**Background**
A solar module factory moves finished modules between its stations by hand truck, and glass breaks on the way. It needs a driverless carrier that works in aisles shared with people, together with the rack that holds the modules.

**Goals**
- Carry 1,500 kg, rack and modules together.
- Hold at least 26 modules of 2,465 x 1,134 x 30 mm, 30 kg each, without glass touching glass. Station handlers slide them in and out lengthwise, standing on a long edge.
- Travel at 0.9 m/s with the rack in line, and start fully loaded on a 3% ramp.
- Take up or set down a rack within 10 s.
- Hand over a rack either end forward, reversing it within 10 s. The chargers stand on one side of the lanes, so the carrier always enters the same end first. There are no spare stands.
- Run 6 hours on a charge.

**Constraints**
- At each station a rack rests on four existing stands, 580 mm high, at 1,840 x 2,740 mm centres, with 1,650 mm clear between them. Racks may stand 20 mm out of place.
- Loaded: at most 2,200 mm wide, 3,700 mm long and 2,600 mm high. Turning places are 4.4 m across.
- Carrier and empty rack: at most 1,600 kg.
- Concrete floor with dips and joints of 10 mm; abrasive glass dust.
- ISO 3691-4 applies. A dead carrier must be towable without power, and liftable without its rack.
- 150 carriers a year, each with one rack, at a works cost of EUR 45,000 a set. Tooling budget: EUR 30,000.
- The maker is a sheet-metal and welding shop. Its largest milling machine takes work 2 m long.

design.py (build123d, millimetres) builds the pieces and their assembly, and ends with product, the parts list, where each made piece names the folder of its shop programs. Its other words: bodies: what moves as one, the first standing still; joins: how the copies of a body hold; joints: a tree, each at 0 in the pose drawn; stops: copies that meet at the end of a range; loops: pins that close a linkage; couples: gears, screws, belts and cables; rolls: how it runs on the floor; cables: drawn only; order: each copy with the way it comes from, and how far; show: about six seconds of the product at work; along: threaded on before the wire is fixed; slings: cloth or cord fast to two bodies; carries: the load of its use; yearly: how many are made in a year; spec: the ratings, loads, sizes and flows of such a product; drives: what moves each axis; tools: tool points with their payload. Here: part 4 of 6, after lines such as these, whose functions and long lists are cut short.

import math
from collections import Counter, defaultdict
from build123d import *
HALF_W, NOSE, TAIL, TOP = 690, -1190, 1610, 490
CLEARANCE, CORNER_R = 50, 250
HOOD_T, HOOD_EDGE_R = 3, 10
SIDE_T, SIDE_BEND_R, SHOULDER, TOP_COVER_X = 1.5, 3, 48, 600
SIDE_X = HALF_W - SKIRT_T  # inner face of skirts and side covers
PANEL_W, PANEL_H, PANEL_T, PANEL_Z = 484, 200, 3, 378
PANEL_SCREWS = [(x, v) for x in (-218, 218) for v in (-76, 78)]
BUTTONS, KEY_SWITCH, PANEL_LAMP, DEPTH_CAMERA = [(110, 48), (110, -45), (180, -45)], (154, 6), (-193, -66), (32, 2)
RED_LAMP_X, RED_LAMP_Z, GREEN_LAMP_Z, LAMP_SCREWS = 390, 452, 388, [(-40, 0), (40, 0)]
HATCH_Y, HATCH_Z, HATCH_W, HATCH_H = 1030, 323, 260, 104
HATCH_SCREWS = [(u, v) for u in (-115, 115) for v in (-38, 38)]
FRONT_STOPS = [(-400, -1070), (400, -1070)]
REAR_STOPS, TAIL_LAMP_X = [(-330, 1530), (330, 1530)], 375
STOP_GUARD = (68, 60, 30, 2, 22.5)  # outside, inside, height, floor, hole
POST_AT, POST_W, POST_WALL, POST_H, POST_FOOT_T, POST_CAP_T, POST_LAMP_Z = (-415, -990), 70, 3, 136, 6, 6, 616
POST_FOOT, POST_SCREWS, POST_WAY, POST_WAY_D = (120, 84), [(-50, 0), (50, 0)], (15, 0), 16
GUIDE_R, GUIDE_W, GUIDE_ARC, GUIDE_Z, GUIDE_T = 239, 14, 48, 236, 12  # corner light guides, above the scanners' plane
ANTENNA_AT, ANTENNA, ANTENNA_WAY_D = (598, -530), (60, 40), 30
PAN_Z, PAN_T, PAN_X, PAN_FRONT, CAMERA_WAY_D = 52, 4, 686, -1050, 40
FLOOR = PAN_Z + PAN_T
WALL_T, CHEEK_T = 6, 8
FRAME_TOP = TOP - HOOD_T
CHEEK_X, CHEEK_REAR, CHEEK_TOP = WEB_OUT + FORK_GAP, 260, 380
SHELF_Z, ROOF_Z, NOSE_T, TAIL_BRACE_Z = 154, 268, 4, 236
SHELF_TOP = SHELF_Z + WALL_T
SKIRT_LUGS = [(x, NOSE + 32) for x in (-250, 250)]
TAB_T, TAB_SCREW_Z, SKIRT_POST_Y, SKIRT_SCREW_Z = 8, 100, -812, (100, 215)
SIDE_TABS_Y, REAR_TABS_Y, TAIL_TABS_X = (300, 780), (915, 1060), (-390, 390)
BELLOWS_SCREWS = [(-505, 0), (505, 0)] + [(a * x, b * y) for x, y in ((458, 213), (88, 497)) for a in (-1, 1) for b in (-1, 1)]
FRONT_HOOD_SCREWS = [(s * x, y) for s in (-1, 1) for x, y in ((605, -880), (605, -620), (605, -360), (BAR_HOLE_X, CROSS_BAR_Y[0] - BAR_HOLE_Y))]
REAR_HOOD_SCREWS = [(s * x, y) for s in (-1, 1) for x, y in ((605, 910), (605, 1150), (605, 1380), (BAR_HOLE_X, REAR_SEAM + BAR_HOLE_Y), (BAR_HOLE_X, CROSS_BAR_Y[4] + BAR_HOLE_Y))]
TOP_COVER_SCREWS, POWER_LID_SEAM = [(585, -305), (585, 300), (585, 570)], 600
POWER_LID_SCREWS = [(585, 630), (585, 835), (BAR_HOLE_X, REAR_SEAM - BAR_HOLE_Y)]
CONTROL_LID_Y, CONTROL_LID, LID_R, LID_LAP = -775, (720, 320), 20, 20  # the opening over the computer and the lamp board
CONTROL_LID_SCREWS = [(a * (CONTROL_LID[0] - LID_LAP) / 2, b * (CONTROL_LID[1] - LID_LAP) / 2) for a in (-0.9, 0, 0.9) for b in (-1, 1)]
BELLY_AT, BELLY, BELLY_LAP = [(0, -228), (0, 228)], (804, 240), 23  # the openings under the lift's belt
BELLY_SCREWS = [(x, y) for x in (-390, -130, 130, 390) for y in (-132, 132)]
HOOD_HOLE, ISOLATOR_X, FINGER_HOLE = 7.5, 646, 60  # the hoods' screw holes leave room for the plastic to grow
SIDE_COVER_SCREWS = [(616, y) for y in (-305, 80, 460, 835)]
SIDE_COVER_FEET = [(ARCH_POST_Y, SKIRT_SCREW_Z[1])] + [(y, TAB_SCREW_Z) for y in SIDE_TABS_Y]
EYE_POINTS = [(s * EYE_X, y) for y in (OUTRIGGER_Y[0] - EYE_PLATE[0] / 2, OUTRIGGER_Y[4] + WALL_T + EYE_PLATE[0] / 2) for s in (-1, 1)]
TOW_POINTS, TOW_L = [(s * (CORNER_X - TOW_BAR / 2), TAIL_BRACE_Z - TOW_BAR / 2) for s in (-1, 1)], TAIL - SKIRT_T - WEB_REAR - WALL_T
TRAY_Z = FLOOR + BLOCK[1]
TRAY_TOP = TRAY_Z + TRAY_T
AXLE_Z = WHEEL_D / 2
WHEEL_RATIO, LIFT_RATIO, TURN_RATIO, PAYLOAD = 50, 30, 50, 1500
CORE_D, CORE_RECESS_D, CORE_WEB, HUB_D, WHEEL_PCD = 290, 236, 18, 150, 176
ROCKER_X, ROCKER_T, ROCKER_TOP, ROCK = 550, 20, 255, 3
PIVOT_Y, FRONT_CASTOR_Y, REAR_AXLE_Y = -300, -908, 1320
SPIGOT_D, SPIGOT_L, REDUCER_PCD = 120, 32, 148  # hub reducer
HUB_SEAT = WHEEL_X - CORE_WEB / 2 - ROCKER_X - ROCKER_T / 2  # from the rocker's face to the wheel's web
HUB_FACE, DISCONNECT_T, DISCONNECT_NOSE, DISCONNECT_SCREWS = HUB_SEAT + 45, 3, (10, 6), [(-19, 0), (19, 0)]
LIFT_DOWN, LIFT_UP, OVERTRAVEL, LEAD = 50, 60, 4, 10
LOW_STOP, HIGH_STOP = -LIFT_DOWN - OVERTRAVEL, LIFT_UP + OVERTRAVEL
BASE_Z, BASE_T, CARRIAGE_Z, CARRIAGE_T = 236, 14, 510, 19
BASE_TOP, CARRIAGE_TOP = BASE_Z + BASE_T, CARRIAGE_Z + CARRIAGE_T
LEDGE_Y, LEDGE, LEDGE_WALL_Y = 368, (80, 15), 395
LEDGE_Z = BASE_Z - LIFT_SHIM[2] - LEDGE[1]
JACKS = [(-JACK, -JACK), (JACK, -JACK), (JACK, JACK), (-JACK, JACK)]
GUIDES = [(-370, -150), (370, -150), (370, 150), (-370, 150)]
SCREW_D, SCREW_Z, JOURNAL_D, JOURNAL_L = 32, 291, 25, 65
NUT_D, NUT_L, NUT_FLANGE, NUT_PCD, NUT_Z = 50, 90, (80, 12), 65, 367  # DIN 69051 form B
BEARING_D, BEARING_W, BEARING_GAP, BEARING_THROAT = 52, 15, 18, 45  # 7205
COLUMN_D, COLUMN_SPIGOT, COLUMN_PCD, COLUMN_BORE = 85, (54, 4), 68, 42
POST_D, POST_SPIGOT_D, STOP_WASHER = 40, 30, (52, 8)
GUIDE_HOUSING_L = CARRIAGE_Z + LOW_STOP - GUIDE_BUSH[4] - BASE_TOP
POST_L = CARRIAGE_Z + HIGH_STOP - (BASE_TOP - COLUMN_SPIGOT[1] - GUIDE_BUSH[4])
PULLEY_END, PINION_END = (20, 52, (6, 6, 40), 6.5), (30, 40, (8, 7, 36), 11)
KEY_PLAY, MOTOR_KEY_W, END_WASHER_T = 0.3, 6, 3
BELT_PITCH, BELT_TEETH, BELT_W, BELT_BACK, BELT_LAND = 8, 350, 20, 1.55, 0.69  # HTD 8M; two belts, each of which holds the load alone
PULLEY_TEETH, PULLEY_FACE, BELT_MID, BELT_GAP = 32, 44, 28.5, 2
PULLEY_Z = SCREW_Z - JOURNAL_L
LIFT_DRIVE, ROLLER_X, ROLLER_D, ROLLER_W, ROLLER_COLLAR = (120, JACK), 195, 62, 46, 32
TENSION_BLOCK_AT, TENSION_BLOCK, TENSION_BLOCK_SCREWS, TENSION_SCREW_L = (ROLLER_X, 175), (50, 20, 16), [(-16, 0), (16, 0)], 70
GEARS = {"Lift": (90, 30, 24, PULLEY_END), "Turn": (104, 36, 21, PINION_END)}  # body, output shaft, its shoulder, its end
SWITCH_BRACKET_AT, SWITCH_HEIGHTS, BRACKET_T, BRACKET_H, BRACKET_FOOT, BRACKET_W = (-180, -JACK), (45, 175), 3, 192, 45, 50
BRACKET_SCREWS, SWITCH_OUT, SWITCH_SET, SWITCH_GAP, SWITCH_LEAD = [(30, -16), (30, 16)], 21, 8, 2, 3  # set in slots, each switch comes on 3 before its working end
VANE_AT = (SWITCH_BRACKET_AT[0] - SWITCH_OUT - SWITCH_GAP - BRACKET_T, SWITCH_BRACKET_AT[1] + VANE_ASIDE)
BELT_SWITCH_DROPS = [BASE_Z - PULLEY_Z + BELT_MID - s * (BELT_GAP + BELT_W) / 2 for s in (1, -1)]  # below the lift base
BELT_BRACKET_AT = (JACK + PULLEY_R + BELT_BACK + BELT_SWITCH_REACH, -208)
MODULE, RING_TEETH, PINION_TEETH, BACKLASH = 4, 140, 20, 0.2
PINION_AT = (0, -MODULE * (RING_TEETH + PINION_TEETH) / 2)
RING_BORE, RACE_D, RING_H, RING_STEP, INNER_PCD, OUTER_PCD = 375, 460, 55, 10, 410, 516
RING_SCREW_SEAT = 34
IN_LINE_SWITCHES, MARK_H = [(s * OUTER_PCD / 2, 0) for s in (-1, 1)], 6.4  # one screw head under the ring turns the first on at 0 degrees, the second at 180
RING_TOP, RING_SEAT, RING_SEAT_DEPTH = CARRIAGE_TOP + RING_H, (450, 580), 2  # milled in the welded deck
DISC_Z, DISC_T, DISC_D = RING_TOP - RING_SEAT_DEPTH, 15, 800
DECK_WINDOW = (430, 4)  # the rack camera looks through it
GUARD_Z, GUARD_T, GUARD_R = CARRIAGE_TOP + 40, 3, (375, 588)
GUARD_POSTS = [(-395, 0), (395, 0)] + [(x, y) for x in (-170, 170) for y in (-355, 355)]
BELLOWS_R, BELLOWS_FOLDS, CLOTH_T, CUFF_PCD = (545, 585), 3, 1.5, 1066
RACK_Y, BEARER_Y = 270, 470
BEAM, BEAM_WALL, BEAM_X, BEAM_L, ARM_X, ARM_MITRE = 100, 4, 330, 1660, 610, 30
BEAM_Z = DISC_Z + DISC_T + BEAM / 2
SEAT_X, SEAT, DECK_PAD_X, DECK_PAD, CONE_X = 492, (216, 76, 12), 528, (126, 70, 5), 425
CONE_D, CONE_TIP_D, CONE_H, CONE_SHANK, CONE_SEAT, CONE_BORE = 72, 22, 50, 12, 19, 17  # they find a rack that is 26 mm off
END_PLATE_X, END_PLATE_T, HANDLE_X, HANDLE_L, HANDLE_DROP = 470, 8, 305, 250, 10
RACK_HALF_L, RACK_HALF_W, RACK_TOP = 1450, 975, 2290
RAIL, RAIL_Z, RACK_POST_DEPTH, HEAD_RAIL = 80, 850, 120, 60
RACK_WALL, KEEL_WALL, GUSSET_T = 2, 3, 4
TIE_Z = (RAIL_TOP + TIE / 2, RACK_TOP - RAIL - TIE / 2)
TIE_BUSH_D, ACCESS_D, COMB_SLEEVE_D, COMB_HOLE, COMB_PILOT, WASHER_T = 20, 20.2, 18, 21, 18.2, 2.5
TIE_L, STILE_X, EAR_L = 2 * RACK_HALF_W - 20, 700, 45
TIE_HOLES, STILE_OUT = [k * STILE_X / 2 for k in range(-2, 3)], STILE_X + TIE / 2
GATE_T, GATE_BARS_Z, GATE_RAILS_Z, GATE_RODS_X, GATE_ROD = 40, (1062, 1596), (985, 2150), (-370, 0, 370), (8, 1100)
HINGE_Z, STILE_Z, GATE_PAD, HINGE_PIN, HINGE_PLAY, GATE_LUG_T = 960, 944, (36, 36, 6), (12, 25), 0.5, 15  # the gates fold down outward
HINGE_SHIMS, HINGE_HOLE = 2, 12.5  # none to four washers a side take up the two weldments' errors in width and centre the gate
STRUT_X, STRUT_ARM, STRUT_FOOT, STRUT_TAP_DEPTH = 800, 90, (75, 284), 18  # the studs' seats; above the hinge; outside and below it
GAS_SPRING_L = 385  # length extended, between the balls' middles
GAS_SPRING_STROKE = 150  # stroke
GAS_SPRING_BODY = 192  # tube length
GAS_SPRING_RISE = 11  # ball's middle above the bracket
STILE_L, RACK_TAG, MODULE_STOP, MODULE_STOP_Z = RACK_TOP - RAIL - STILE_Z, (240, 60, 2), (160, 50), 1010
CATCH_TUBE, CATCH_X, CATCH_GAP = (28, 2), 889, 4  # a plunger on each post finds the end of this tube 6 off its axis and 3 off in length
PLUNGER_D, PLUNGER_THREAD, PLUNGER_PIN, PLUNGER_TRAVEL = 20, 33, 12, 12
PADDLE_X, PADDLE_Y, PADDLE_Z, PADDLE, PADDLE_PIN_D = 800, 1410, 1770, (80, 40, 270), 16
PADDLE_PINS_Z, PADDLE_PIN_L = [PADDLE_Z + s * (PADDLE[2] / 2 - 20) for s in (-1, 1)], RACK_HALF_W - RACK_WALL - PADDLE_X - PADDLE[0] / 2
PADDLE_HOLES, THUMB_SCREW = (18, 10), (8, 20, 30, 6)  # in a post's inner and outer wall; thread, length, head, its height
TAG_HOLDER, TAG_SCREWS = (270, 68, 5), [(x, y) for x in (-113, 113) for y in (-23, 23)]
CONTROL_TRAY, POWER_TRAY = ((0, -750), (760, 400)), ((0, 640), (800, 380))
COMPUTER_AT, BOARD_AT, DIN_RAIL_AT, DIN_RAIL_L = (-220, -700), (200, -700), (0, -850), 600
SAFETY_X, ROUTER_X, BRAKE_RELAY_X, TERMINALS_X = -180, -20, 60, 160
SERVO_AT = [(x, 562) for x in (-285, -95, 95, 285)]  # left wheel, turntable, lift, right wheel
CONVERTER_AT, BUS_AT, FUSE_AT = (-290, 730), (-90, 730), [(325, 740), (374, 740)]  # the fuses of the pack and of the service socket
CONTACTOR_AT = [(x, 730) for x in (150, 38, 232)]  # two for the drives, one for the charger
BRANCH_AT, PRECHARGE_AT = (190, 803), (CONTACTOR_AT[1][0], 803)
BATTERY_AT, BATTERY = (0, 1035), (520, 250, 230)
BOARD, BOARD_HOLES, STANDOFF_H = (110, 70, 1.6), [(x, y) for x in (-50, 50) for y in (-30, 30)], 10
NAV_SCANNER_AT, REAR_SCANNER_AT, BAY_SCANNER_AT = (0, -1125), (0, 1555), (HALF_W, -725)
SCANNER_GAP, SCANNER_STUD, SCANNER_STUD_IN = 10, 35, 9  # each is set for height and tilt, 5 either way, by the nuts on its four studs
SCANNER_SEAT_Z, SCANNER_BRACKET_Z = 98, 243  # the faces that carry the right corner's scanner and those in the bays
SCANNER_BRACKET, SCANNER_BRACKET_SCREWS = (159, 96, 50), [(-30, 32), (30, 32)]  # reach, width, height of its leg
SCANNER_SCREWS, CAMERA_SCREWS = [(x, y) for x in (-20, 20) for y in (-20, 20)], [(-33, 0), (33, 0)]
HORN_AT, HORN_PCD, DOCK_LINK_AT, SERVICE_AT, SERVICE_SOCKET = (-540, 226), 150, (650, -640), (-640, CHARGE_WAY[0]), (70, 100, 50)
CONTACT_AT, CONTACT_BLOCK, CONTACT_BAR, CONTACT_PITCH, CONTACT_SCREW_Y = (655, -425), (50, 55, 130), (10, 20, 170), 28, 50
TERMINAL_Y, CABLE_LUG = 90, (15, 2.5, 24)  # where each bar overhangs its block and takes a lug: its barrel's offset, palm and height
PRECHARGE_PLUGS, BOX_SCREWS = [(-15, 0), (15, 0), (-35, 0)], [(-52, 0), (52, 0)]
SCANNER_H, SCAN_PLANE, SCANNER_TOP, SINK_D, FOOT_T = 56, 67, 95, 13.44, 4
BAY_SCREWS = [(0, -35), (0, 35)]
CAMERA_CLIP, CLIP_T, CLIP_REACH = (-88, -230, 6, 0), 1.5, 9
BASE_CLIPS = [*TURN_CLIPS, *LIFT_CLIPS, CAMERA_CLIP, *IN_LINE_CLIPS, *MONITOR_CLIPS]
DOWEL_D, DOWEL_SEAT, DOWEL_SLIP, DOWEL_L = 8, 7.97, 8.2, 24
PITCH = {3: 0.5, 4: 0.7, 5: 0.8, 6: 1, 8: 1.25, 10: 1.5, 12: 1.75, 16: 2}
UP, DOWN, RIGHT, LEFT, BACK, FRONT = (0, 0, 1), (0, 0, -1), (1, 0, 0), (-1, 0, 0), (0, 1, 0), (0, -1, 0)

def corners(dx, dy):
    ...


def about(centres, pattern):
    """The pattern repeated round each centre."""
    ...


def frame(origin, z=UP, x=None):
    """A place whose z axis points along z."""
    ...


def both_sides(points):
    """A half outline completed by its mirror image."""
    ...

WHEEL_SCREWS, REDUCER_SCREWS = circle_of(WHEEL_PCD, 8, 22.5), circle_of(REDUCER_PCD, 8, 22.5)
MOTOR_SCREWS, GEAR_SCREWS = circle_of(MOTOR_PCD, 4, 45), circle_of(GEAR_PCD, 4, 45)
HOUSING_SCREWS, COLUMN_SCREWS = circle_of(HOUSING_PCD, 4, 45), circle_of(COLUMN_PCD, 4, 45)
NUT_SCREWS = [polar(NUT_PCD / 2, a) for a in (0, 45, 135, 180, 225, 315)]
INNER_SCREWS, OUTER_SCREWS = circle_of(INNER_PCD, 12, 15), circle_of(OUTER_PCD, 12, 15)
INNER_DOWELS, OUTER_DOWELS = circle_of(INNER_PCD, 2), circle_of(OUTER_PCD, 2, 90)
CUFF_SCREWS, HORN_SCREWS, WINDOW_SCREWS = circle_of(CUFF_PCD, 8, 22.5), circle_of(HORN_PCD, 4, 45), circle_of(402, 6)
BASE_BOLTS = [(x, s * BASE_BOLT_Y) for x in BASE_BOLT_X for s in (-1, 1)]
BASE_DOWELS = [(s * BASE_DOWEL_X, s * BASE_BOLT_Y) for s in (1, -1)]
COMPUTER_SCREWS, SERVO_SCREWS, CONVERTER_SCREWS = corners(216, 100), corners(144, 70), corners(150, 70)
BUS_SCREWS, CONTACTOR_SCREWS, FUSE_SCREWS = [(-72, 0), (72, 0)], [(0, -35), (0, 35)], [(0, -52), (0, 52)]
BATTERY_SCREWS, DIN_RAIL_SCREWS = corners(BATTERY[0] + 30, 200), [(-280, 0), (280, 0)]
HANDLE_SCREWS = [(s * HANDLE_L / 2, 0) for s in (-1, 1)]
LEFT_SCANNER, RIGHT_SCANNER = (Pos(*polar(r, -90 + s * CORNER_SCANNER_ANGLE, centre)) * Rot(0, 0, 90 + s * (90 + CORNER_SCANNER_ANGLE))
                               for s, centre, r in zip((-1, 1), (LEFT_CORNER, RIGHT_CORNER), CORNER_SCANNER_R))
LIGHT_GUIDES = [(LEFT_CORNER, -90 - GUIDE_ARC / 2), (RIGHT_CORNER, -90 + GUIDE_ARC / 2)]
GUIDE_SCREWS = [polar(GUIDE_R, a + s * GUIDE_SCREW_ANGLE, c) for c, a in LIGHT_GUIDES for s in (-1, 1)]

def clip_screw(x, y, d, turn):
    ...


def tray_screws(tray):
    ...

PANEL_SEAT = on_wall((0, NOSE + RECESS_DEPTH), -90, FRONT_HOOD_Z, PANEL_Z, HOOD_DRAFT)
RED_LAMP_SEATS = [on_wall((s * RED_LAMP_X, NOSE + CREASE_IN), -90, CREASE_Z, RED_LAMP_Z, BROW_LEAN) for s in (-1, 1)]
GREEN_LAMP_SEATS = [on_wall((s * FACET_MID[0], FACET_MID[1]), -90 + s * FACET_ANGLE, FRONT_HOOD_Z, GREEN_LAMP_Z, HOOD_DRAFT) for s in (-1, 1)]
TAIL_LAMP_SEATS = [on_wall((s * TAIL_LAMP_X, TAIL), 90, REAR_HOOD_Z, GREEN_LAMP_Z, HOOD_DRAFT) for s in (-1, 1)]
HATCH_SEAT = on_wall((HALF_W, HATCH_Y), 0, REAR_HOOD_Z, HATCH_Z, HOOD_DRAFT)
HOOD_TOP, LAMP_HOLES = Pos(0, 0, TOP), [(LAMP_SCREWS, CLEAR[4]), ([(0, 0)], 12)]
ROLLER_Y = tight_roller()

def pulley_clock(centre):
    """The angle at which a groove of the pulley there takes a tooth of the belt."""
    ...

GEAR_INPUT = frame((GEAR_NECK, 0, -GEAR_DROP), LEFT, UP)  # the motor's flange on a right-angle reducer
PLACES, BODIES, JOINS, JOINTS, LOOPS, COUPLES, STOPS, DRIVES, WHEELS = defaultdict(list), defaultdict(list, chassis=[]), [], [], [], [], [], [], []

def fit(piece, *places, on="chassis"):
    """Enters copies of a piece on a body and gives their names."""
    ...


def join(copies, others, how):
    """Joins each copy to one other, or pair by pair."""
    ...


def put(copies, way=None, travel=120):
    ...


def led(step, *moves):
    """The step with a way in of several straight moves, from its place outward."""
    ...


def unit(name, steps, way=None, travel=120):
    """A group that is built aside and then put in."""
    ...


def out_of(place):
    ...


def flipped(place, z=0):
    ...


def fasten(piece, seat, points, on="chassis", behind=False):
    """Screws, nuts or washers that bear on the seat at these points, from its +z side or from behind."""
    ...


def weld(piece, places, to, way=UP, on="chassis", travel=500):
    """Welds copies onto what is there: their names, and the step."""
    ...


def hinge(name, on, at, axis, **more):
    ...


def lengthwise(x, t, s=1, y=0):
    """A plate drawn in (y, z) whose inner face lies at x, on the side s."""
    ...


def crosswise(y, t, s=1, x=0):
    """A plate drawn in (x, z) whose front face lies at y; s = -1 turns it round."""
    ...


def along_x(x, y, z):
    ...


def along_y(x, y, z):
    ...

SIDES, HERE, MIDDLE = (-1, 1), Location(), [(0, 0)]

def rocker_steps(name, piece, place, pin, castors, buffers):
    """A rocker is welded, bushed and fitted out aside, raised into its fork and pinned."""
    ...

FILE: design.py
def motor_steps(kind, flange, on, rotor, follows, ratio, gears):
    """A servo goes onto its reducer. gears: the reducer's input and output. Gives stator and rotor, and the steps."""
    pair = fit(f"{kind} stator", flange, on=on) + fit(f"{kind} rotor", flange, on=rotor)
    hinge(rotor, on, flange.position, [abs(v) for v in out_of(flange)])
    COUPLES.append({"follows": rotor, "drive": follows, "ratio": ratio, "between": gears, "unit": True})
    return pair, [put(pair + fit(f"{kind} brake", flange, on=on) + fit(f"{kind} encoder", flange, on=on), -out_of(flange), 60),
                  fasten("Cap screw M6x25", flange * Pos(0, 0, -12), MOTOR_SCREWS, on, True)]


def drive_steps(side, s):
    """Reducer and motor go in as one from outside, and come out so with the lift in place; their screws are then reached from below."""
    rocker, wheel, rotor = f"{side} rocker", f"{side} wheel", f"{side} rotor"
    out = (s, 0, 0)
    seat = frame((s * (ROCKER_X + ROCKER_T / 2), 0, AXLE_Z), out, (0, 0, -s))
    flange, rim = seat * Pos(0, 0, -SPIGOT_L), seat * Pos(0, 0, HUB_SEAT + CORE_WEB / 2)
    gears = fit("Hub reducer input", flange, on=rotor) + fit("Hub reducer hub", seat, on=wheel)
    steps = rocker_steps(rocker, "Side rocker", lengthwise(ROCKER_X - ROCKER_T / 2, ROCKER_T, s), frame((s * (CHEEK_X + CHEEK_T), PIVOT_Y, AXLE_Z), out, (0, s, 0)),
                         [(f"front {side}", s * ROCKER_X, FRONT_CASTOR_Y)], (2 + s, 3 + s))
    hinge(wheel, rocker, rim.position, RIGHT)
    pair, motor = motor_steps("Wheel motor", flange, rocker, rotor, wheel, -WHEEL_RATIO, gears)
    core = fit("Wheel core", rim, on=wheel)
    band, tread = join(fit("Tyre band", rim, on=wheel), core, "press"), fit("Tread", rim, on=wheel)
    WHEELS.append([wheel, *tread])
    DRIVES.append({"joint": wheel, "by": pair, "rated": 147, "peak": 400, "speed": 360, "brake": True})  # 3.2 N m x 50 x 0.92
    reducer = [put(fit("Hub reducer case", seat, on=rocker) + gears + fit("Disconnect cap", seat * Pos(0, 0, HUB_FACE), on=wheel)),
               fasten("Button screw M5x10", seat * Pos(0, 0, HUB_FACE + DISCONNECT_T), DISCONNECT_SCREWS, wheel)]
    return [*steps, *unit(f"{side} drive", [*reducer, *motor], out, 400),
            led(fasten("Cap screw M10x40", seat * Pos(0, 0, -ROCKER_T), REDUCER_SCREWS, rocker, True), (-s * 300, 0, 0), (0, 0, 400)),
            *unit(wheel, [put(core), put(band + tread, out)], out), fasten("Cap screw M10x40", rim * Pos(0, 0, CORE_WEB / 2), WHEEL_SCREWS, wheel)]


def hub_steps(piece, end, shoulder, on, key="Key", washer="End washer"):
    """Key, hub, end washer and screw on a shaft's end. A strap wrench holds the hub while the screw is tightened."""
    face = shoulder * Pos(0, 0, end[1])
    return [put(fit(key, shoulder, on=on), Plane(shoulder).x_dir, 10), put(fit(piece, shoulder, on=on), out_of(shoulder), 60),
            fasten(washer, face, MIDDLE, on), fasten("Cap screw M6x16", face * Pos(0, 0, END_WASHER_T), MIDDLE, on)]


def belted(joint, wheel, **more):
    """Both of the lift's belts tie this wheel to the first jack's pulley."""
    COUPLES.extend({"follows": joint, "drive": "ball screw 1", "between": [wheel, "Pulley-1"], "belt": belt, **more} for belt in ("Belt-1", "Belt-2"))


def jack_steps(k, at):
    name, turn = f"ball screw {k}", Rot(0, 0, pulley_clock(at))
    shoulder, flange = Pos(*at, SCREW_Z) * turn, Pos(*at, NUT_Z)
    screw, nut = fit("Ball screw", shoulder, on=name), fit("Ball nut", flange, on="carriage")
    housing = fit("Bearing housing", Pos(*at, BASE_TOP))
    bearings = [put(housing)]
    for z, way in ((-BEARING_W, UP), (-2 * BEARING_W - BEARING_GAP, DOWN)):
        seat = shoulder * Pos(0, 0, z)
        bearings.append(put(join(fit("Bearing outer", seat), housing, "press") + fit("Bearing inner", seat, on=name), way, 30))  # h5 journal: the lock nut sets the preload
    hinge(name, "chassis", shoulder.position, UP)
    COUPLES.append({"follows": name, "drive": "lift", "ratio": -360 / LEAD, "between": screw + nut, "unit": True})
    if k > 1:
        belted(name, f"Pulley-{k}")
    jack = [put(screw + nut), put(fit("Nut carrier", flange, on="carriage"), UP, 160),
            fasten("Cap screw M8x25", flange * Pos(0, 0, -NUT_FLANGE[1]), NUT_SCREWS, "carriage", True), *unit(f"bearings {k}", bearings, DOWN, 140),
            put(fit("Lock nut", flipped(shoulder, -2 * BEARING_W - BEARING_GAP), on=name), DOWN, 80)]
    return [*unit(f"jack {k}", jack, UP), fasten("Cap screw M8x25", Pos(*at, BASE_Z), HOUSING_SCREWS, behind=True),
            *hub_steps("Pulley", PULLEY_END, flipped(shoulder, -JOURNAL_L), name)]


def guide_steps(k, at):
    housing = fit("Guide housing", Pos(*at, BASE_TOP))
    ends = [Pos(*at, BASE_TOP + GUIDE_HOUSING_L), flipped(Pos(*at, BASE_TOP - COLUMN_SPIGOT[1]))]
    return unit(f"guide {k}", [put(housing), *(put(join(fit("Guide bush", end), housing, "press"), out_of(end), 50) for end in ends)], UP)


def gearmotor_steps(kind, servo_kind, face, on, shaft, ratio, clock=0):
    """A right-angle reducer with its servo; face is its output flange. Gives stator and rotor, the shaft's shoulder, and the steps."""
    rotor, output = f"{kind.lower()} rotor", face * Rot(0, 0, clock)
    gears = fit(f"{kind} reducer input", face * GEAR_INPUT, on=rotor) + fit(f"{kind} reducer output", output, on=shaft)
    hinge(shaft, on, face.position, UP)
    pair, motor = motor_steps(servo_kind, face * GEAR_INPUT, on, rotor, shaft, ratio, gears)
    return pair, output * Pos(0, 0, GEARS[kind][2]), unit(f"{kind.lower()} gearmotor", [put(fit(f"{kind} reducer case", face, on=on) + gears), *motor], -out_of(face), 300)


def clip_steps(clips, z, way):
    return [*(put(fit(f"Cable clip D{d}", Pos(x, y, z) * Rot(0, 0, turn)), way, 300) for x, y, d, turn in clips),
            fasten("Button screw M5x10", Pos(0, 0, z + 2 * CLIP_T), [clip_screw(*clip) for clip in clips])]


def lift_steps():
    under = Pos(0, 0, BASE_Z)
    JOINTS.append({"name": "lift", "type": "slide", "on": "chassis", "moves": "carriage", "at": [*GUIDES[0], CARRIAGE_Z - LIFT_DOWN], "axis": UP, "range": [LOW_STOP, HIGH_STOP]})
    steps = [put(fit("Lift base", under))]
    for k, (jack, guide) in enumerate(zip(JACKS, GUIDES), 1):
        steps += jack_steps(k, jack) + guide_steps(k, guide)
    steps += [fasten("Cap screw M6x30", under, about(GUIDES, COLUMN_SCREWS), behind=True),
              put(fit("Guide post", *(Pos(*p, CARRIAGE_Z) for p in GUIDES), on="carriage"), UP, 300),
              fasten("Stop washer", Pos(0, 0, CARRIAGE_Z - POST_L), GUIDES, "carriage", True),
              fasten("Cap screw M12x30", Pos(0, 0, CARRIAGE_Z - POST_L - STOP_WASHER[1]), GUIDES, "carriage", True)]
    pair, shoulder, gearmotor = gearmotor_steps("Lift", "Axis motor", frame((*LIFT_DRIVE, BASE_TOP), DOWN, FRONT), "chassis", "lift pulley", LIFT_RATIO, -90 - pulley_clock(LIFT_DRIVE))
    DRIVES.append({"joint": "lift", "by": pair, "rated": 37000, "peak": 60000, "speed": 14, "brake": True})  # 2.4 N m x 30 x 0.82 x 2 pi / lead
    roller, bracket = Pos(ROLLER_X, ROLLER_Y, BASE_Z), Pos(*SWITCH_BRACKET_AT, BASE_TOP)
    block = Pos(*TENSION_BLOCK_AT, BASE_Z - TENSION_BLOCK[2] / 2)
    head = frame((ROLLER_X, ROLLER_Y + ROLLER_COLLAR / 2 + TENSION_SCREW_L, block.position.Z), BACK)
    hinge("tension roller", "chassis", roller.position, UP)
    belted("lift pulley", "Pulley-5")
    belted("tension roller", "Roller-1", crossed=True)
    wall, heights = bracket * frame((0, 0, 0), LEFT, FRONT), [(0, z) for z in SWITCH_HEIGHTS]
    switches = [put(fit("Switch bracket", bracket)), put(fit("Proximity switch", *(wall * Pos(*p, SWITCH_OUT) for p in heights)), RIGHT, 40),
                fasten("Switch nut", wall, heights), {**fasten("Switch nut", wall * Pos(0, 0, -BRACKET_T), heights, behind=True), "travel": 40}]
    hung, beside = Pos(*BELT_BRACKET_AT, BASE_Z) * Rot(0, 180, 0), frame((*BELT_BRACKET_AT, BASE_Z), LEFT, DOWN)
    drops = [(z, 0) for z in BELT_SWITCH_DROPS]
    watch = [put(fit("Belt bracket", hung)), put(fit("Belt switch", *(beside * Pos(*p) for p in drops)), RIGHT, 60),
             {**fasten("Switch nut", beside * Pos(0, 0, BRACKET_T), drops), "travel": 50}]
    steps += [*gearmotor, fasten("Cap screw M8x25", under, about([LIFT_DRIVE], GEAR_SCREWS), behind=True), *hub_steps("Pulley", PULLEY_END, shoulder, "lift pulley"),
              put(fit("Roller stud", roller) + fit("Roller", roller, on="tension roller"), DOWN, 90),
              # The belts are endless, laid slack over the pulleys and tightened by the roller
              *({"put": fit("Belt", Pos(0, 0, PULLEY_Z - BELT_MID + z)), "in_place": "wound"} for z in (BELT_GAP / 2, -BELT_GAP / 2 - BELT_W)),
              put(fit("Tension block", block), DOWN), fasten("Cap screw M8x25", Pos(*TENSION_BLOCK_AT, BASE_TOP), TENSION_BLOCK_SCREWS),
              *unit("tension screw", [put(fit("Hex screw M8x70", head)), put(fit("Nut M8", block * frame((0, TENSION_BLOCK[1] / 2, 0), BACK)), FRONT, 70)], BACK, 60),
              fasten("Washer M12", roller * Pos(0, 0, BASE_T), MIDDLE), fasten("Nut M12", roller * Pos(0, 0, BASE_T + 2.5), MIDDLE),
              *unit("limit switches", switches, UP, 300), fasten("Cap screw M6x12", bracket * Pos(0, 0, BRACKET_T), BRACKET_SCREWS),
              *unit("belt switches", watch, RIGHT, 150), fasten("Cap screw M6x12", hung * Pos(0, 0, BRACKET_T), BRACKET_SCREWS),
              *clip_steps(BASE_CLIPS, BASE_TOP, UP)]
    ledges = Pos(0, 0, LEDGE_Z + LEDGE[1])
    dowels = join(fit("Dowel", *(ledges * Pos(*p, -DOWEL_L / 2) for p in BASE_DOWELS)), ["Ledge-2", "Ledge-1"], "press")
    return [put(dowels, UP, 30), fasten("Lift shim", ledges, BASE_BOLTS), *unit("lift", steps, UP, 400), fasten("Cap screw M12x35", Pos(0, 0, BASE_TOP), BASE_BOLTS)]


def carriage_steps():
    on, top, under = "carriage", Pos(0, 0, CARRIAGE_TOP), Pos(0, 0, CARRIAGE_Z)
    plate = fit("Carriage", under, on=on)
    # A rack is turned at the top of the stroke, clear of its stands; the bare deck turns at any height
    hinge("turntable", on, (0, 0, CARRIAGE_TOP + RING_H / 2), UP, range=[-180, 180], after={"lift": LIFT_UP})
    pair, shoulder, gearmotor = gearmotor_steps("Turn", "Turn motor", frame((*PINION_AT, CARRIAGE_Z), UP, BACK), on, "pinion", TURN_RATIO, 180 / PINION_TEETH)
    # Deck and rated load have 1720 kg m2. A watched stop, at 0.7 rad/s2, asks 1200 N m; the wheels' brakes pass 1190 in a spin, and this brake holds 6 x 350 = 2100
    DRIVES.append({"joint": "turntable", "by": pair, "rated": 940, "peak": 1300, "speed": 30, "brake": True})  # 3.2 N m x 350 x 0.84; the peak is the reducer's 200 N m
    COUPLES.append({"follows": "pinion", "drive": "turntable", "ratio": -RING_TEETH / PINION_TEETH, "between": ["Pinion-1", "Ring outer-1"]})
    STOPS.extend([{"joint": "lift", "at": LOW_STOP, "between": [*plate, "Guide bush-1"]}, {"joint": "lift", "at": HIGH_STOP, "between": ["Stop washer-1", "Guide bush-2"]}])
    vane = flipped(under * Pos(*VANE_AT))
    inner, outer = fit("Ring inner", top, on=on), fit("Ring outer", top, on="turntable")
    # The dowels are pressed in on the bench, with the anvil behind the race that takes them, so that no force passes the balls
    ring = [put(inner + outer), put(join(fit("Dowel", *(top * Pos(*p, -DOWEL_L / 2) for p in INNER_DOWELS), on=on), inner, "press"), DOWN, 30),
            put(join(fit("Dowel", *(Pos(*p, RING_TOP - DOWEL_L / 2) for p in OUTER_DOWELS), on="turntable"), outer, "press"), UP, 30),
            fasten("Hex screw M10x16", top * Pos(0, 0, RING_STEP), IN_LINE_SWITCHES[:1], "turntable", True)]
    steps = [put(plate), *gearmotor, fasten("Cap screw M8x30", top, about([PINION_AT], GEAR_SCREWS), on),
             *hub_steps("Pinion", PINION_END, shoulder, "pinion", "Pinion key", "Pinion washer"),
             put(fit("Proximity switch", *(top * Pos(*p, RING_STEP - MARK_H - SWITCH_GAP) for p in IN_LINE_SWITCHES), on=on), DOWN, 40),
             {**fasten("Switch nut", under, IN_LINE_SWITCHES, on, True), "travel": 40},
             put(fit("Lift vane", vane, on=on), DOWN), fasten("Cap screw M6x12", vane * Pos(0, 0, BRACKET_T), BRACKET_SCREWS, on),
             *unit("slewing ring", ring, UP), fasten("Cap screw M10x50", top * Pos(0, 0, RING_SCREW_SEAT), INNER_SCREWS, on),
             put(fit("Rack camera", top * Rot(0, 0, 180), on=on), UP), fasten("Cap screw M4x10", top * Pos(0, 0, FOOT_T), CAMERA_SCREWS, on)]
    return [*unit("carriage", steps, UP, 250), fasten("Cap screw M6x35", top, about(JACKS, COLUMN_SCREWS), on),
            fasten("Stop washer", top, GUIDES, on), fasten("Cap screw M12x30", top * Pos(0, 0, STOP_WASHER[1]), GUIDES, on)]


def scanner_steps():
    def scanner(name, face, t, *moves, kind="Safety"):
        """A scanner gets its studs and their inner nuts, goes onto a plate's face, and is levelled and locked there."""
        at = face * Pos(0, 0, SCANNER_GAP)
        steps = [put(fit(f"{kind} scanner body", at) + fit(f"{kind} scanner head", at)),
                 put(fit("Scanner stud", *(at * Pos(*p, SCANNER_STUD_IN) for p in SCANNER_SCREWS)), -out_of(at), 20),
                 put(fit("Nut M5", *(face * Pos(*p) for p in SCANNER_SCREWS)), -out_of(at), 30)]
        return [{"group": name, "steps": steps}, led(put(["@" + name]), *moves), fasten("Nut M5", face * Pos(0, 0, -t), SCANNER_SCREWS, behind=True)]

    lift = Vector(UP) * (SCANNER_STUD - SCANNER_STUD_IN - SCANNER_GAP + 1)
    steps = [*scanner("nose scanner", Pos(*NAV_SCANNER_AT, SHELF_TOP) * Rot(0, 0, 90), WALL_T, (0, -160, 0), kind="Navigation"),
             *scanner("tail scanner", flipped(Pos(*REAR_SCANNER_AT, TAIL_BRACE_Z) * Rot(0, 0, 180)), WALL_T, -lift, (0, 160, 0)),
             *scanner("right scanner", Pos(0, 0, SCANNER_SEAT_Z) * RIGHT_SCANNER, WALL_T, lift, Plane(RIGHT_SCANNER).y_dir * 160),
             # The left one hangs so high that its whole window stands over the skirt's edge
             *scanner("left scanner", flipped(Pos(0, 0, ROOF_Z) * LEFT_SCANNER), NOSE_T, -lift, Plane(LEFT_SCANNER).y_dir * -160)]
    for s, side in zip(SIDES, ("left", "right")):
        x, y = s * (CHEEK_X + WALL_T), BAY_SCANNER_AT[1]
        wall = Pos(x, y, SCANNER_BRACKET_Z) * Rot(0, 0, 90 - 90 * s)
        bracket = fit("Scanner bracket", wall)
        guard = weld("Scanner guard", [Pos(0, 0, SCANNER_BRACKET_Z) * crosswise(y - SCANNER_BRACKET[1] / 2, BRACKET_T, s, x)], bracket, FRONT, travel=50)[1]
        hung = scanner(f"{side} bay scanner", flipped(Pos(s * BAY_SCANNER_AT[0], y, SCANNER_BRACKET_Z) * Rot(0, 0, 90)), BRACKET_T, (0, 0, -160))
        steps += [*unit(f"{side} bay bracket", [put(bracket), guard, *hung], (s, 0, 0)), fasten("Button screw M5x10", wall * along_x(BRACKET_T, 0, 0), SCANNER_BRACKET_SCREWS)]
    return steps


def contact_steps():
    """The lugs are bolted straight onto the copper; the long screws only hold the bars."""
    block = along_y(*CONTACT_AT, FLOOR + CONTACT_BLOCK[1] / 2)
    face, back, front = (frame(block.position, RIGHT) * Pos(0, 0, z) for z in (CONTACT_BLOCK[0] / 2, -CONTACT_BLOCK[0] / 2, CONTACT_BLOCK[0] / 2 + CONTACT_BAR[0]))
    studs, terminals = corners(2 * CONTACT_SCREW_Y, CONTACT_PITCH), [(-TERMINAL_Y, s * CONTACT_PITCH / 2) for s in SIDES]
    steps = [put(fit("Contact block", block)), put(fit("Contact bar", *(block * Pos((CONTACT_BLOCK[0] + CONTACT_BAR[0]) / 2, s * CONTACT_PITCH / 2) for s in SIDES)), RIGHT),
             fasten("Sunk screw M6x70", front, studs), fasten("Sunk screw M6x25", front, terminals)]
    for seat, points, stack in ((back, studs, [("Large washer M6", 1.6)]), (face, terminals, [("Cable lug", CABLE_LUG[1]), ("Spring washer", 1.5)])):
        for piece, t in [*stack, ("Nut M6", 0)]:
            steps.append(fasten(piece, seat, points, behind=True))
            seat *= Pos(0, 0, -t)
    return unit("charging contacts", steps, RIGHT)


def electric_steps():
    tray, under = Pos(0, 0, TRAY_TOP), Pos(0, 0, PAN_Z)

    def mount(piece, centres, screws, foot=FOOT_T):
        return [put(fit(piece, *(tray * Pos(*c) for c in centres)), UP), fasten("Cap screw M4x10", tray * Pos(0, 0, foot), about(centres, screws))]

    board = tray * Pos(*BOARD_AT, STANDOFF_H)
    control = [put(fit("Control tray", Pos(0, 0, TRAY_Z))), *mount("Computer", [COMPUTER_AT], COMPUTER_SCREWS), *mount("DIN rail", [DIN_RAIL_AT], DIN_RAIL_SCREWS, 1),
               *(put(join(fit(piece, tray * Pos(x, DIN_RAIL_AT[1])), ["DIN rail-1"], "snap"), UP)
                 for piece, x in (("Safety controller", SAFETY_X), ("Router", ROUTER_X), ("Brake relay", BRAKE_RELAY_X), ("Terminals", TERMINALS_X))),
               fasten("Standoff", tray * Pos(*BOARD_AT), BOARD_HOLES), put(fit("Lamp board", board), UP), fasten("Cap screw M3x6", board * Pos(0, 0, BOARD[2]), BOARD_HOLES)]
    power = [put(fit("Power tray", Pos(0, 0, TRAY_Z))), *mount("Servo drive", SERVO_AT, SERVO_SCREWS), *mount("Converter", [CONVERTER_AT], CONVERTER_SCREWS),
             *mount("Bus block", [BUS_AT], BUS_SCREWS), *mount("Contactor", CONTACTOR_AT, CONTACTOR_SCREWS), *mount("Fuse", FUSE_AT, FUSE_SCREWS),
             *mount("Branch fuses", [BRANCH_AT], BOX_SCREWS), *mount("Precharge relay", [PRECHARGE_AT], BOX_SCREWS)]
    horn = frame((CHEEK_X + WALL_T, *HORN_AT), RIGHT)
    steps = [put(fit("Floor camera", Pos(0, 0, FLOOR)), UP, 500), fasten("Cap screw M4x8", Pos(0, 0, FLOOR + FOOT_T), CAMERA_SCREWS),
             *unit("control tray", control, UP, 500), {"group": "power tray", "steps": power}, led(put(["@power tray"]), (0, 0, 200), (0, -400, 0), (0, 0, 300)),
             fasten("Cap screw M6x16", tray, tray_screws(CONTROL_TRAY) + tray_screws(POWER_TRAY))]
    isolator = along_x(ISOLATOR_X, HATCH_Y, HATCH_Z)
    return steps + [*scanner_steps(), put(fit("Isolator", isolator), LEFT, 400), fasten("Panel nut M22", isolator * Pos(0, 0, WALL_T), MIDDLE),
                    put(fit("Horn", horn), RIGHT), fasten("Button screw M5x10", horn * Pos(0, 0, FOOT_T), HORN_SCREWS),
                    put(fit("Dock link", Pos(*DOCK_LINK_AT, FLOOR)), RIGHT), *contact_steps(), put(fit("Service socket", Pos(*SERVICE_AT, FLOOR)), LEFT),
                    fasten("Button screw M6x16", under, about([DOCK_LINK_AT, CONTACT_AT, SERVICE_AT], BAY_SCREWS), behind=True),
                    put(fit("Battery", Pos(*BATTERY_AT, TRAY_Z)), UP, 500), fasten("Cap screw M6x12", Pos(*BATTERY_AT, TRAY_Z + FOOT_T), BATTERY_SCREWS)]


def stop_button_steps(points):
    steps = []
    for p in points:
        seat = Pos(*p, TOP + STOP_GUARD[3])
        steps += [put(fit("Stop guard", Pos(*p, TOP)), UP), put(fit("Stop body", seat) + fit("Stop head", seat), UP),
                  fasten("Stop nut", Pos(0, 0, FRAME_TOP), [p], behind=True), put(fit("Stop contacts", seat), DOWN, 250)]
    return steps


def lamp_steps(piece, seats):
    return [step for seat in seats for step in (put(fit(piece, seat), out_of(seat)), fasten("Cap screw M4x8", seat * Pos(0, 0, -HOOD_T), LAMP_SCREWS, behind=True))]

def cover_steps():
    steps = []
    for k, (centre, angle) in enumerate(LIGHT_GUIDES, 1):
        at = Pos(*centre, GUIDE_Z) * Rot(0, 0, angle)
        guide = fit("Light guide", at)
        steps += unit(f"corner light {k}", [put(guide), put(join(fit("LED tape", at), guide, "glue"), -Plane(at).x_dir)], Plane(at).x_dir)
    steps += [put(fit("Light spacer", *(Pos(*p, GUIDE_Z + GUIDE_T) for p in GUIDE_SCREWS)), FRONT), fasten("Button screw M4x35", Pos(0, 0, ROOF_Z + NOSE_T), GUIDE_SCREWS)]
    front, rear = fit("Front skirt", HERE), fit("Rear skirt", HERE)
    lugs = weld("Skirt lug", [Pos(*p, SHELF_Z - NOSE_T) for p in SKIRT_LUGS], front, BACK)[1]
    steps += [*unit("front skirt", [put(front), lugs, put(join(fit("Front contact edge", HERE), front, "glue"), FRONT, 500)], FRONT, 500),
              *unit("rear skirt", [put(rear), put(join(fit("Rear contact edge", HERE), rear, "glue"), BACK, 800)], BACK, 800),
              fasten("Button screw M6x10", Pos(0, 0, SHELF_Z - NOSE_T), SKIRT_LUGS, behind=True),
              fasten("Button screw M6x12", frame((0, TAIL, 0), BACK, LEFT), [(x, TAB_SCREW_Z) for x in TAIL_TABS_X]),
              fasten("Blanking screw M16x20", frame((0, TAIL, 0), BACK, LEFT), TOW_POINTS)]
    for s, side in ((-1, "Left"), (1, "Right")):
        steps += [fasten("Button screw M6x12", frame((s * HALF_W, 0, 0), RIGHT), [(SKIRT_POST_Y, z) for z in SKIRT_SCREW_Z] + [(y, TAB_SCREW_Z) for y in REAR_TABS_Y], behind=s < 0),
                  put(fit(f"{side} side cover", HERE), (s, 0, 0)), put(join(fit("Arch trim", lengthwise(SIDE_X + SIDE_T, SIDE_T, s)), [f"{side} side cover-1"], "glue"), (s, 0, 0)),
                  fasten("Button screw M6x12", frame((s * (SIDE_X + SIDE_T), 0, 0), RIGHT), SIDE_COVER_FEET, behind=s < 0),
                  fasten("Button screw M5x10", Pos(0, 0, FRAME_TOP + SIDE_T), [(s * x, y) for x, y in SIDE_COVER_SCREWS])]
    face, inside = PANEL_SEAT * Pos(0, 0, PANEL_T), Pos(0, 0, -HOOD_T)
    hood = [put(fit("Front hood", HERE)), put(fit("Front panel", PANEL_SEAT), out_of(face)),
            fasten("Button screw M5x16", face, PANEL_SCREWS), fasten("Lock nut M5", PANEL_SEAT * inside, PANEL_SCREWS, behind=True)]
    for piece, nut, points in (("Push button", "Panel nut M16", BUTTONS), ("Mode switch", "Panel nut M22", [KEY_SWITCH])):
        hood += [{**fasten(piece, face, points), "travel": 50}, {**fasten(nut, PANEL_SEAT * inside, points, behind=True), "travel": 50}]
    camera = face * Pos(*DEPTH_CAMERA)
    hood += [fasten("Pilot lamp", face, [PANEL_LAMP]), put(fit("Depth camera", camera) + fit("Camera window", camera), out_of(face)),
             fasten("Cap screw M4x12", PANEL_SEAT * inside * Pos(*DEPTH_CAMERA), LAMP_SCREWS, behind=True)]
    lid = Pos(0, CONTROL_LID_Y, FRAME_TOP)
    hood.append(put(join(fit("Lid frame", lid * Pos(0, 0, -WALL_T)), ["Front hood-1"], "glue"), DOWN, 250))
    hood += [fasten("Antenna", HOOD_TOP, [ANTENNA_AT]), {**fasten("Panel nut M16", HOOD_TOP * inside, [ANTENNA_AT], behind=True), "travel": 250}]
    hood += lamp_steps("Red lamp", RED_LAMP_SEATS) + lamp_steps("Green lamp", GREEN_LAMP_SEATS)
    hatch = HATCH_SEAT * Pos(0, 0, PANEL_T)
    tail = [put(fit("Rear hood", HERE)), put(fit("Isolator plate", HATCH_SEAT), out_of(hatch)), fasten("Button screw M5x16", hatch, HATCH_SCREWS),
            fasten("Lock nut M5", HATCH_SEAT * inside, HATCH_SCREWS, behind=True), *lamp_steps("Green lamp", TAIL_LAMP_SEATS)]
    foot = fit("Post foot", Pos(*POST_AT, TOP))
    post, post_step = weld("Sensor post", [Pos(*POST_AT, TOP + POST_FOOT_T + POST_H / 2)], foot)
    head = Pos(*POST_AT, TOP + POST_FOOT_T + POST_H)
    mast = [put(foot), post_step, weld("Post cap", [head], post)[1], {**fasten("Rack sensor", head * Pos(0, 0, POST_CAP_T), MIDDLE), "travel": 50},
            fasten("Pilot lamp", frame((POST_AT[0], POST_AT[1] - POST_W / 2, POST_LAMP_Z), FRONT), MIDDLE),
            put(join(fit("Post sleeve", Pos(*POST_AT, TOP) * Pos(*POST_WAY)), foot, "snap"), DOWN, 20)]
    return steps + [put(fit("Top cover", Pos(0, 0, FRAME_TOP), HOOD_TOP * Rot(0, 180, 0)), UP, 200), fasten("Button screw M5x10", HOOD_TOP, both_sides(TOP_COVER_SCREWS)),
                    *unit("front hood", hood + stop_button_steps(FRONT_STOPS), UP, 400), *unit("rear hood", tail + stop_button_steps(REAR_STOPS), UP, 400),
                    fasten("Flange screw M5x10", HOOD_TOP, FRONT_HOOD_SCREWS + REAR_HOOD_SCREWS),
                    put(join(fit("Hole plug", *(Pos(*p, TOP) for p in EYE_POINTS)), 2 * ["Front hood-1"] + 2 * ["Rear hood-1"], "snap"), UP, 20),
                    put(fit("Control lid", lid), UP), fasten("Button screw M5x10", lid * Pos(0, 0, HOOD_T), CONTROL_LID_SCREWS),
                    put(fit("Power lid", Pos(0, 0, FRAME_TOP)), UP), fasten("Button screw M5x10", HOOD_TOP, both_sides(POWER_LID_SCREWS)),
                    put(fit("Belly hatch", *(Pos(*p, CLEARANCE) for p in BELLY_AT)), DOWN),
                    fasten("Button screw M4x6", Pos(0, 0, CLEARANCE), about(BELLY_AT, BELLY_SCREWS), behind=True),
                    *unit("sensor post", mast, UP), fasten("Button screw M5x16", Pos(*POST_AT, TOP + POST_FOOT_T), POST_SCREWS),
                    put(fit("Bellows", HOOD_TOP, on="carriage"), UP), put(fit("Clamp ring", Pos(0, 0, TOP + CLOTH_T)), UP),
                    fasten("Button screw M5x16", Pos(0, 0, TOP + CLOTH_T + GUARD_T), BELLOWS_SCREWS),
                    fasten("Guard spacer", Pos(0, 0, CARRIAGE_TOP), GUARD_POSTS, "carriage"), put(fit("Guard ring", Pos(0, 0, GUARD_Z), on="carriage"), UP),
                    fasten("Button screw M6x60", Pos(0, 0, GUARD_Z + GUARD_T), GUARD_POSTS, "carriage"),
                    fasten("Button screw M5x10", Pos(0, 0, GUARD_Z + GUARD_T), CUFF_SCREWS, "carriage")]


def deck_steps():
    on, top = "turntable", BEAM_Z + BEAM / 2
    plate = fit("Deck disc", Pos(0, 0, DISC_Z), on=on)
    seats = [(s, RACK_Y + e * BEARER_Y) for e in SIDES for s in SIDES]
    beams, beam_step = weld("Deck beam", [along_y(s * BEAM_X, 0, BEAM_Z) for s in SIDES], plate, UP, on)
    ties, tie_step = weld("Deck tie", [along_x(0, y, BEAM_Z) for y in (-BEAM_X, BEAM_X, RACK_Y + BEARER_Y)], beams[:1], UP, on)
    join(join(ties, beams[1:], "weld")[:2], plate, "weld")
    arms, arm_step = weld("Deck arm", [frame((s * (BEAM_X + BEAM / 2), y, BEAM_Z), (s, 0, 0), UP) for s, y in seats], beams, UP, on)
    plates, seat_step = weld("Seat plate", [Pos(s * SEAT_X, y, top) * Rot(0, 0, 90 - 90 * s) for s, y in seats], arms, UP, on)
    ends = [frame((0, e * BEAM_L / 2, BEAM_Z), (0, e, 0), (-e, 0, 0)) for e in SIDES]
    caps, cap_step = weld("Deck end plate", ends, beams[:1], UP, on)
    join(caps, beams[1:], "weld")
    cones, handle = [(s * CONE_X, RACK_Y - s * BEARER_Y) for s in SIDES], ends[0] * Pos(HANDLE_X, -HANDLE_DROP)
    steps = [put(plate), beam_step, tie_step, arm_step, seat_step, cap_step,
             put(join(fit("Deck pad", *(Pos(s * DECK_PAD_X, y, top + SEAT[2]) for s, y in seats), on=on), plates, "glue"), UP),
             fasten("Locating cone", Pos(0, 0, top + SEAT[2]), cones, on), fasten("Cap screw M10x30", Pos(0, 0, top + SEAT[2] + CONE_SEAT), cones, on),
             put(fit("Deck handle", handle * Pos(0, 0, END_PLATE_T), on=on), FRONT), fasten("Cap screw M8x20", handle, HANDLE_SCREWS, on, True)]
    return [*unit("deck", steps, UP), fasten("Cap screw M10x35", Pos(0, 0, DISC_Z + DISC_T), OUTER_SCREWS, on),
            put(fit("Deck window", Pos(0, 0, DISC_Z + DISC_T), on=on), UP), fasten("Button screw M5x16", Pos(0, 0, DISC_Z + DISC_T + DECK_WINDOW[1]), WINDOW_SCREWS, on)]


def strut_steps(name, door, gate, s):
    """A gas spring, rod down, between a ball on the gate and one on the rack's toe."""
    top, foot = ((gate * Pos(s * (STRUT_X + GAS_SPRING_RISE), y, HINGE_Z + z)).position for y, z in ((0, STRUT_ARM), (-STRUT_FOOT[0], -STRUT_FOOT[1])))
    side, along, spare = Plane(gate).x_dir * s, (foot - top).normalized(), GAS_SPRING_L - (foot - top).length
    upper, piston = frame(top - side * GAS_SPRING_RISE, side, tuple(along)), f"{name} rod"
    lower = upper * Pos(-spare, 0)
    hinge(name, door, top, side)
    JOINTS.append({"name": piston, "type": "slide", "on": name, "moves": piston, "at": list(top + along * GAS_SPRING_BODY), "axis": list(along), "range": [spare - GAS_SPRING_STROKE, spare]})
    LOOPS.append({"between": [piston, "turntable"], "at": list(foot), "axis": list(side)})
    spring = fit("Gas spring tube stud", upper, on=door) + fit("Gas spring tube", upper, on=name) + fit("Gas spring rod", lower, on=piston) + fit("Gas spring rod stud", lower, on="turntable")
    return [led(put(spring), side * 20, (0, 0, 300), Plane(gate).y_dir * -300)]


def paddle_steps(name, rack, s):
    """A paddle plugs into its post, and two thumb screws draw its pins against the far wall. It is taken out to load the three outer modules."""
    out, pins_z = (s, 0, 0), [(0, z - PADDLE_Z) for z in PADDLE_PINS_Z]
    wall = rack * frame((s * RACK_HALF_W, -PADDLE_Y, PADDLE_Z), out)
    paddle = fit("Paddle", rack * Pos(s * PADDLE_X, -PADDLE_Y, PADDLE_Z), on=name)
    pins, step = weld("Paddle pin", [wall * Pos(*p, -RACK_WALL) for p in pins_z], paddle, out, name, 50)
    steps, undone = unit(name, [put(paddle), step], (-s, 0, 0), RAIL + 10), {}
    for k, p in enumerate(pins_z, 1):
        joint, seat = f"{name} screw {k}", wall * Pos(*p)
        undone[joint] = 360 * THUMB_SCREW[1] / PITCH[8]
        JOINTS.append({"name": joint, "type": "screw", "on": name, "moves": joint, "at": list(seat.position), "axis": out, "pitch": PITCH[8], "range": [0, undone[joint]], "comes_out": True})
        steps.append(put(fit("Thumb screw", seat, on=joint), out, 30))
    JOINTS.insert(-2, {"name": name, "type": "slide", "on": "turntable", "moves": name, "at": list(seat.position), "axis": (-s, 0, 0), "range": [0, PADDLE_PIN_L], "comes_out": True, "after": undone})
    return steps


def gate_steps(name, gate, e, sill, posts, toes, head, rests):
    """A gate is welded aside and hung on its sill. With both plungers drawn its gas springs keep it shut; it is drawn down by hand, and lies below the modules' way."""
    out, latch_z = (0, e, 0), GATE_BARS_Z[1]

    def outward(x, z):
        return [gate * frame((s * x, 0, z), (s, 0, 0)) for s in SIDES]

    def lugs(piece, x, z, turn, to, y=0):
        return weld(piece, [gate * along_x(s * x - GATE_LUG_T / 2, y, z) * Rot(0, 0, turn) for s in SIDES], to, UP, "turntable", 100)[1]

    stiles = fit("Gate stile", *(gate * Pos(s * STILE_X, 0, STILE_Z + STILE_L / 2) for s in SIDES), on=name)
    rails, rail_step = weld("Gate rail", [gate * along_x(0, 0, z) for z in GATE_RAILS_Z], stiles[:1], BACK, name)
    bars, bar_step = weld("Gate bar", [gate * along_x(0, 0, z) for z in GATE_BARS_Z], stiles[:1], BACK, name)
    join(rails + bars, stiles[1:], "weld")
    rods, rod_step = weld("Gate rod", [gate * Pos(x, -(GATE_T + GATE_ROD[0]) / 2, latch_z) for x in GATE_RODS_X], bars[:1], out, name)
    join(join(rods, bars[1:], "weld"), rails[1:], "weld")
    steps, catches = [put(stiles[:1]), rail_step, bar_step, put(stiles[1:], BACK), rod_step], []
    for s, stile, bush, boss, catch, ear in zip(SIDES, stiles, outward(STILE_X, HINGE_Z), outward(STRUT_X, HINGE_Z + STRUT_ARM), outward(STILE_OUT, latch_z), outward(STILE_OUT + EAR_L / 2, latch_z)):
        stop = gate * frame((s * STILE_OUT, (GATE_T - WALL_T) / 2 - 2 * RACK_WALL - s * WALL_T / 2, MODULE_STOP_Z), (0, s, 0), (s, 0, 0))
        for piece, at in (("Tie bush", bush), ("Strut boss", boss), ("Catch tube", catch), ("Gate ear", ear), ("Module stop", stop)):
            copy, step = weld(piece, [at], [stile], out_of(catch), name, 200)
            steps.append(step)
            catches += copy * (piece == "Catch tube")
    pads = join(fit("Gate pad", *(gate * frame((s * STILE_X, GATE_T / 2, TIE_Z[1]), BACK) for s in SIDES), on=name), stiles, "glue")
    if e < 0:
        holder = gate * frame((0, -GATE_T / 2, GATE_RAILS_Z[0]), FRONT)
        tag = holder * Pos(0, 0, TAG_HOLDER[2])
        steps += [weld("Tag holder", [holder], rails[:1], out, name)[1], put(fit("Rack tag", tag, on=name), out), fasten("Button screw M4x6", tag * Pos(0, 0, RACK_TAG[2]), TAG_SCREWS, name)]
    steps.append(put(pads, (0, -e, 0)))
    seat_x = CATCH_X + CATCH_GAP + PLUNGER_THREAD
    welds = [lugs("Hinge lug", STILE_OUT + HINGE_SHIMS * WASHER_T + HINGE_PLAY + GATE_LUG_T / 2, HINGE_Z, 0, [sill]), lugs("Catch lug", seat_x - GATE_LUG_T / 2, latch_z, 180, posts[::-e]),
             lugs("Strut lug", STRUT_X - GATE_LUG_T / 2, HINGE_Z - STRUT_FOOT[1], -90, toes[::-e], -STRUT_FOOT[0])]
    steps, drawn = unit(name, steps, out, 100), {}
    steps += [put(fit("Washer M12", *outward(STILE_OUT + k * WASHER_T, HINGE_Z), on=name), out, 40) for k in range(HINGE_SHIMS)]
    for k, (pivot, seat) in enumerate(zip(outward(STILE_OUT, HINGE_Z), outward(seat_x, latch_z)), 1):
        joint = f"{name} plunger {k}"
        plunger = fit("Plunger body", seat, on="turntable") + fit("Plunger pin", seat, on=joint)
        JOINTS.append({"name": joint, "type": "slide", "on": "turntable", "moves": joint, "at": list(seat.position), "axis": list(out_of(seat)), "range": [0, PLUNGER_TRAVEL]})
        steps += [put(fit("Hinge pin", pivot, on=name), out_of(pivot), 40), put(plunger, out_of(seat), 50)]
        drawn[joint] = PLUNGER_TRAVEL
    hinge(name, "turntable", (gate * Pos(0, 0, HINGE_Z)).position, (-e, 0, 0), range=[0, 90], after=drawn, holds_by=[plunger[1], catches[1]])
    STOPS.extend([{"joint": name, "at": 0, "between": [pads[0], head]}, {"joint": name, "at": 90, "between": [stiles[0], rests[::-e][0]]}])
    for k, s in enumerate(SIDES, 1):
        steps += strut_steps(f"{name} strut {k}", name, gate, s)
    return welds, steps
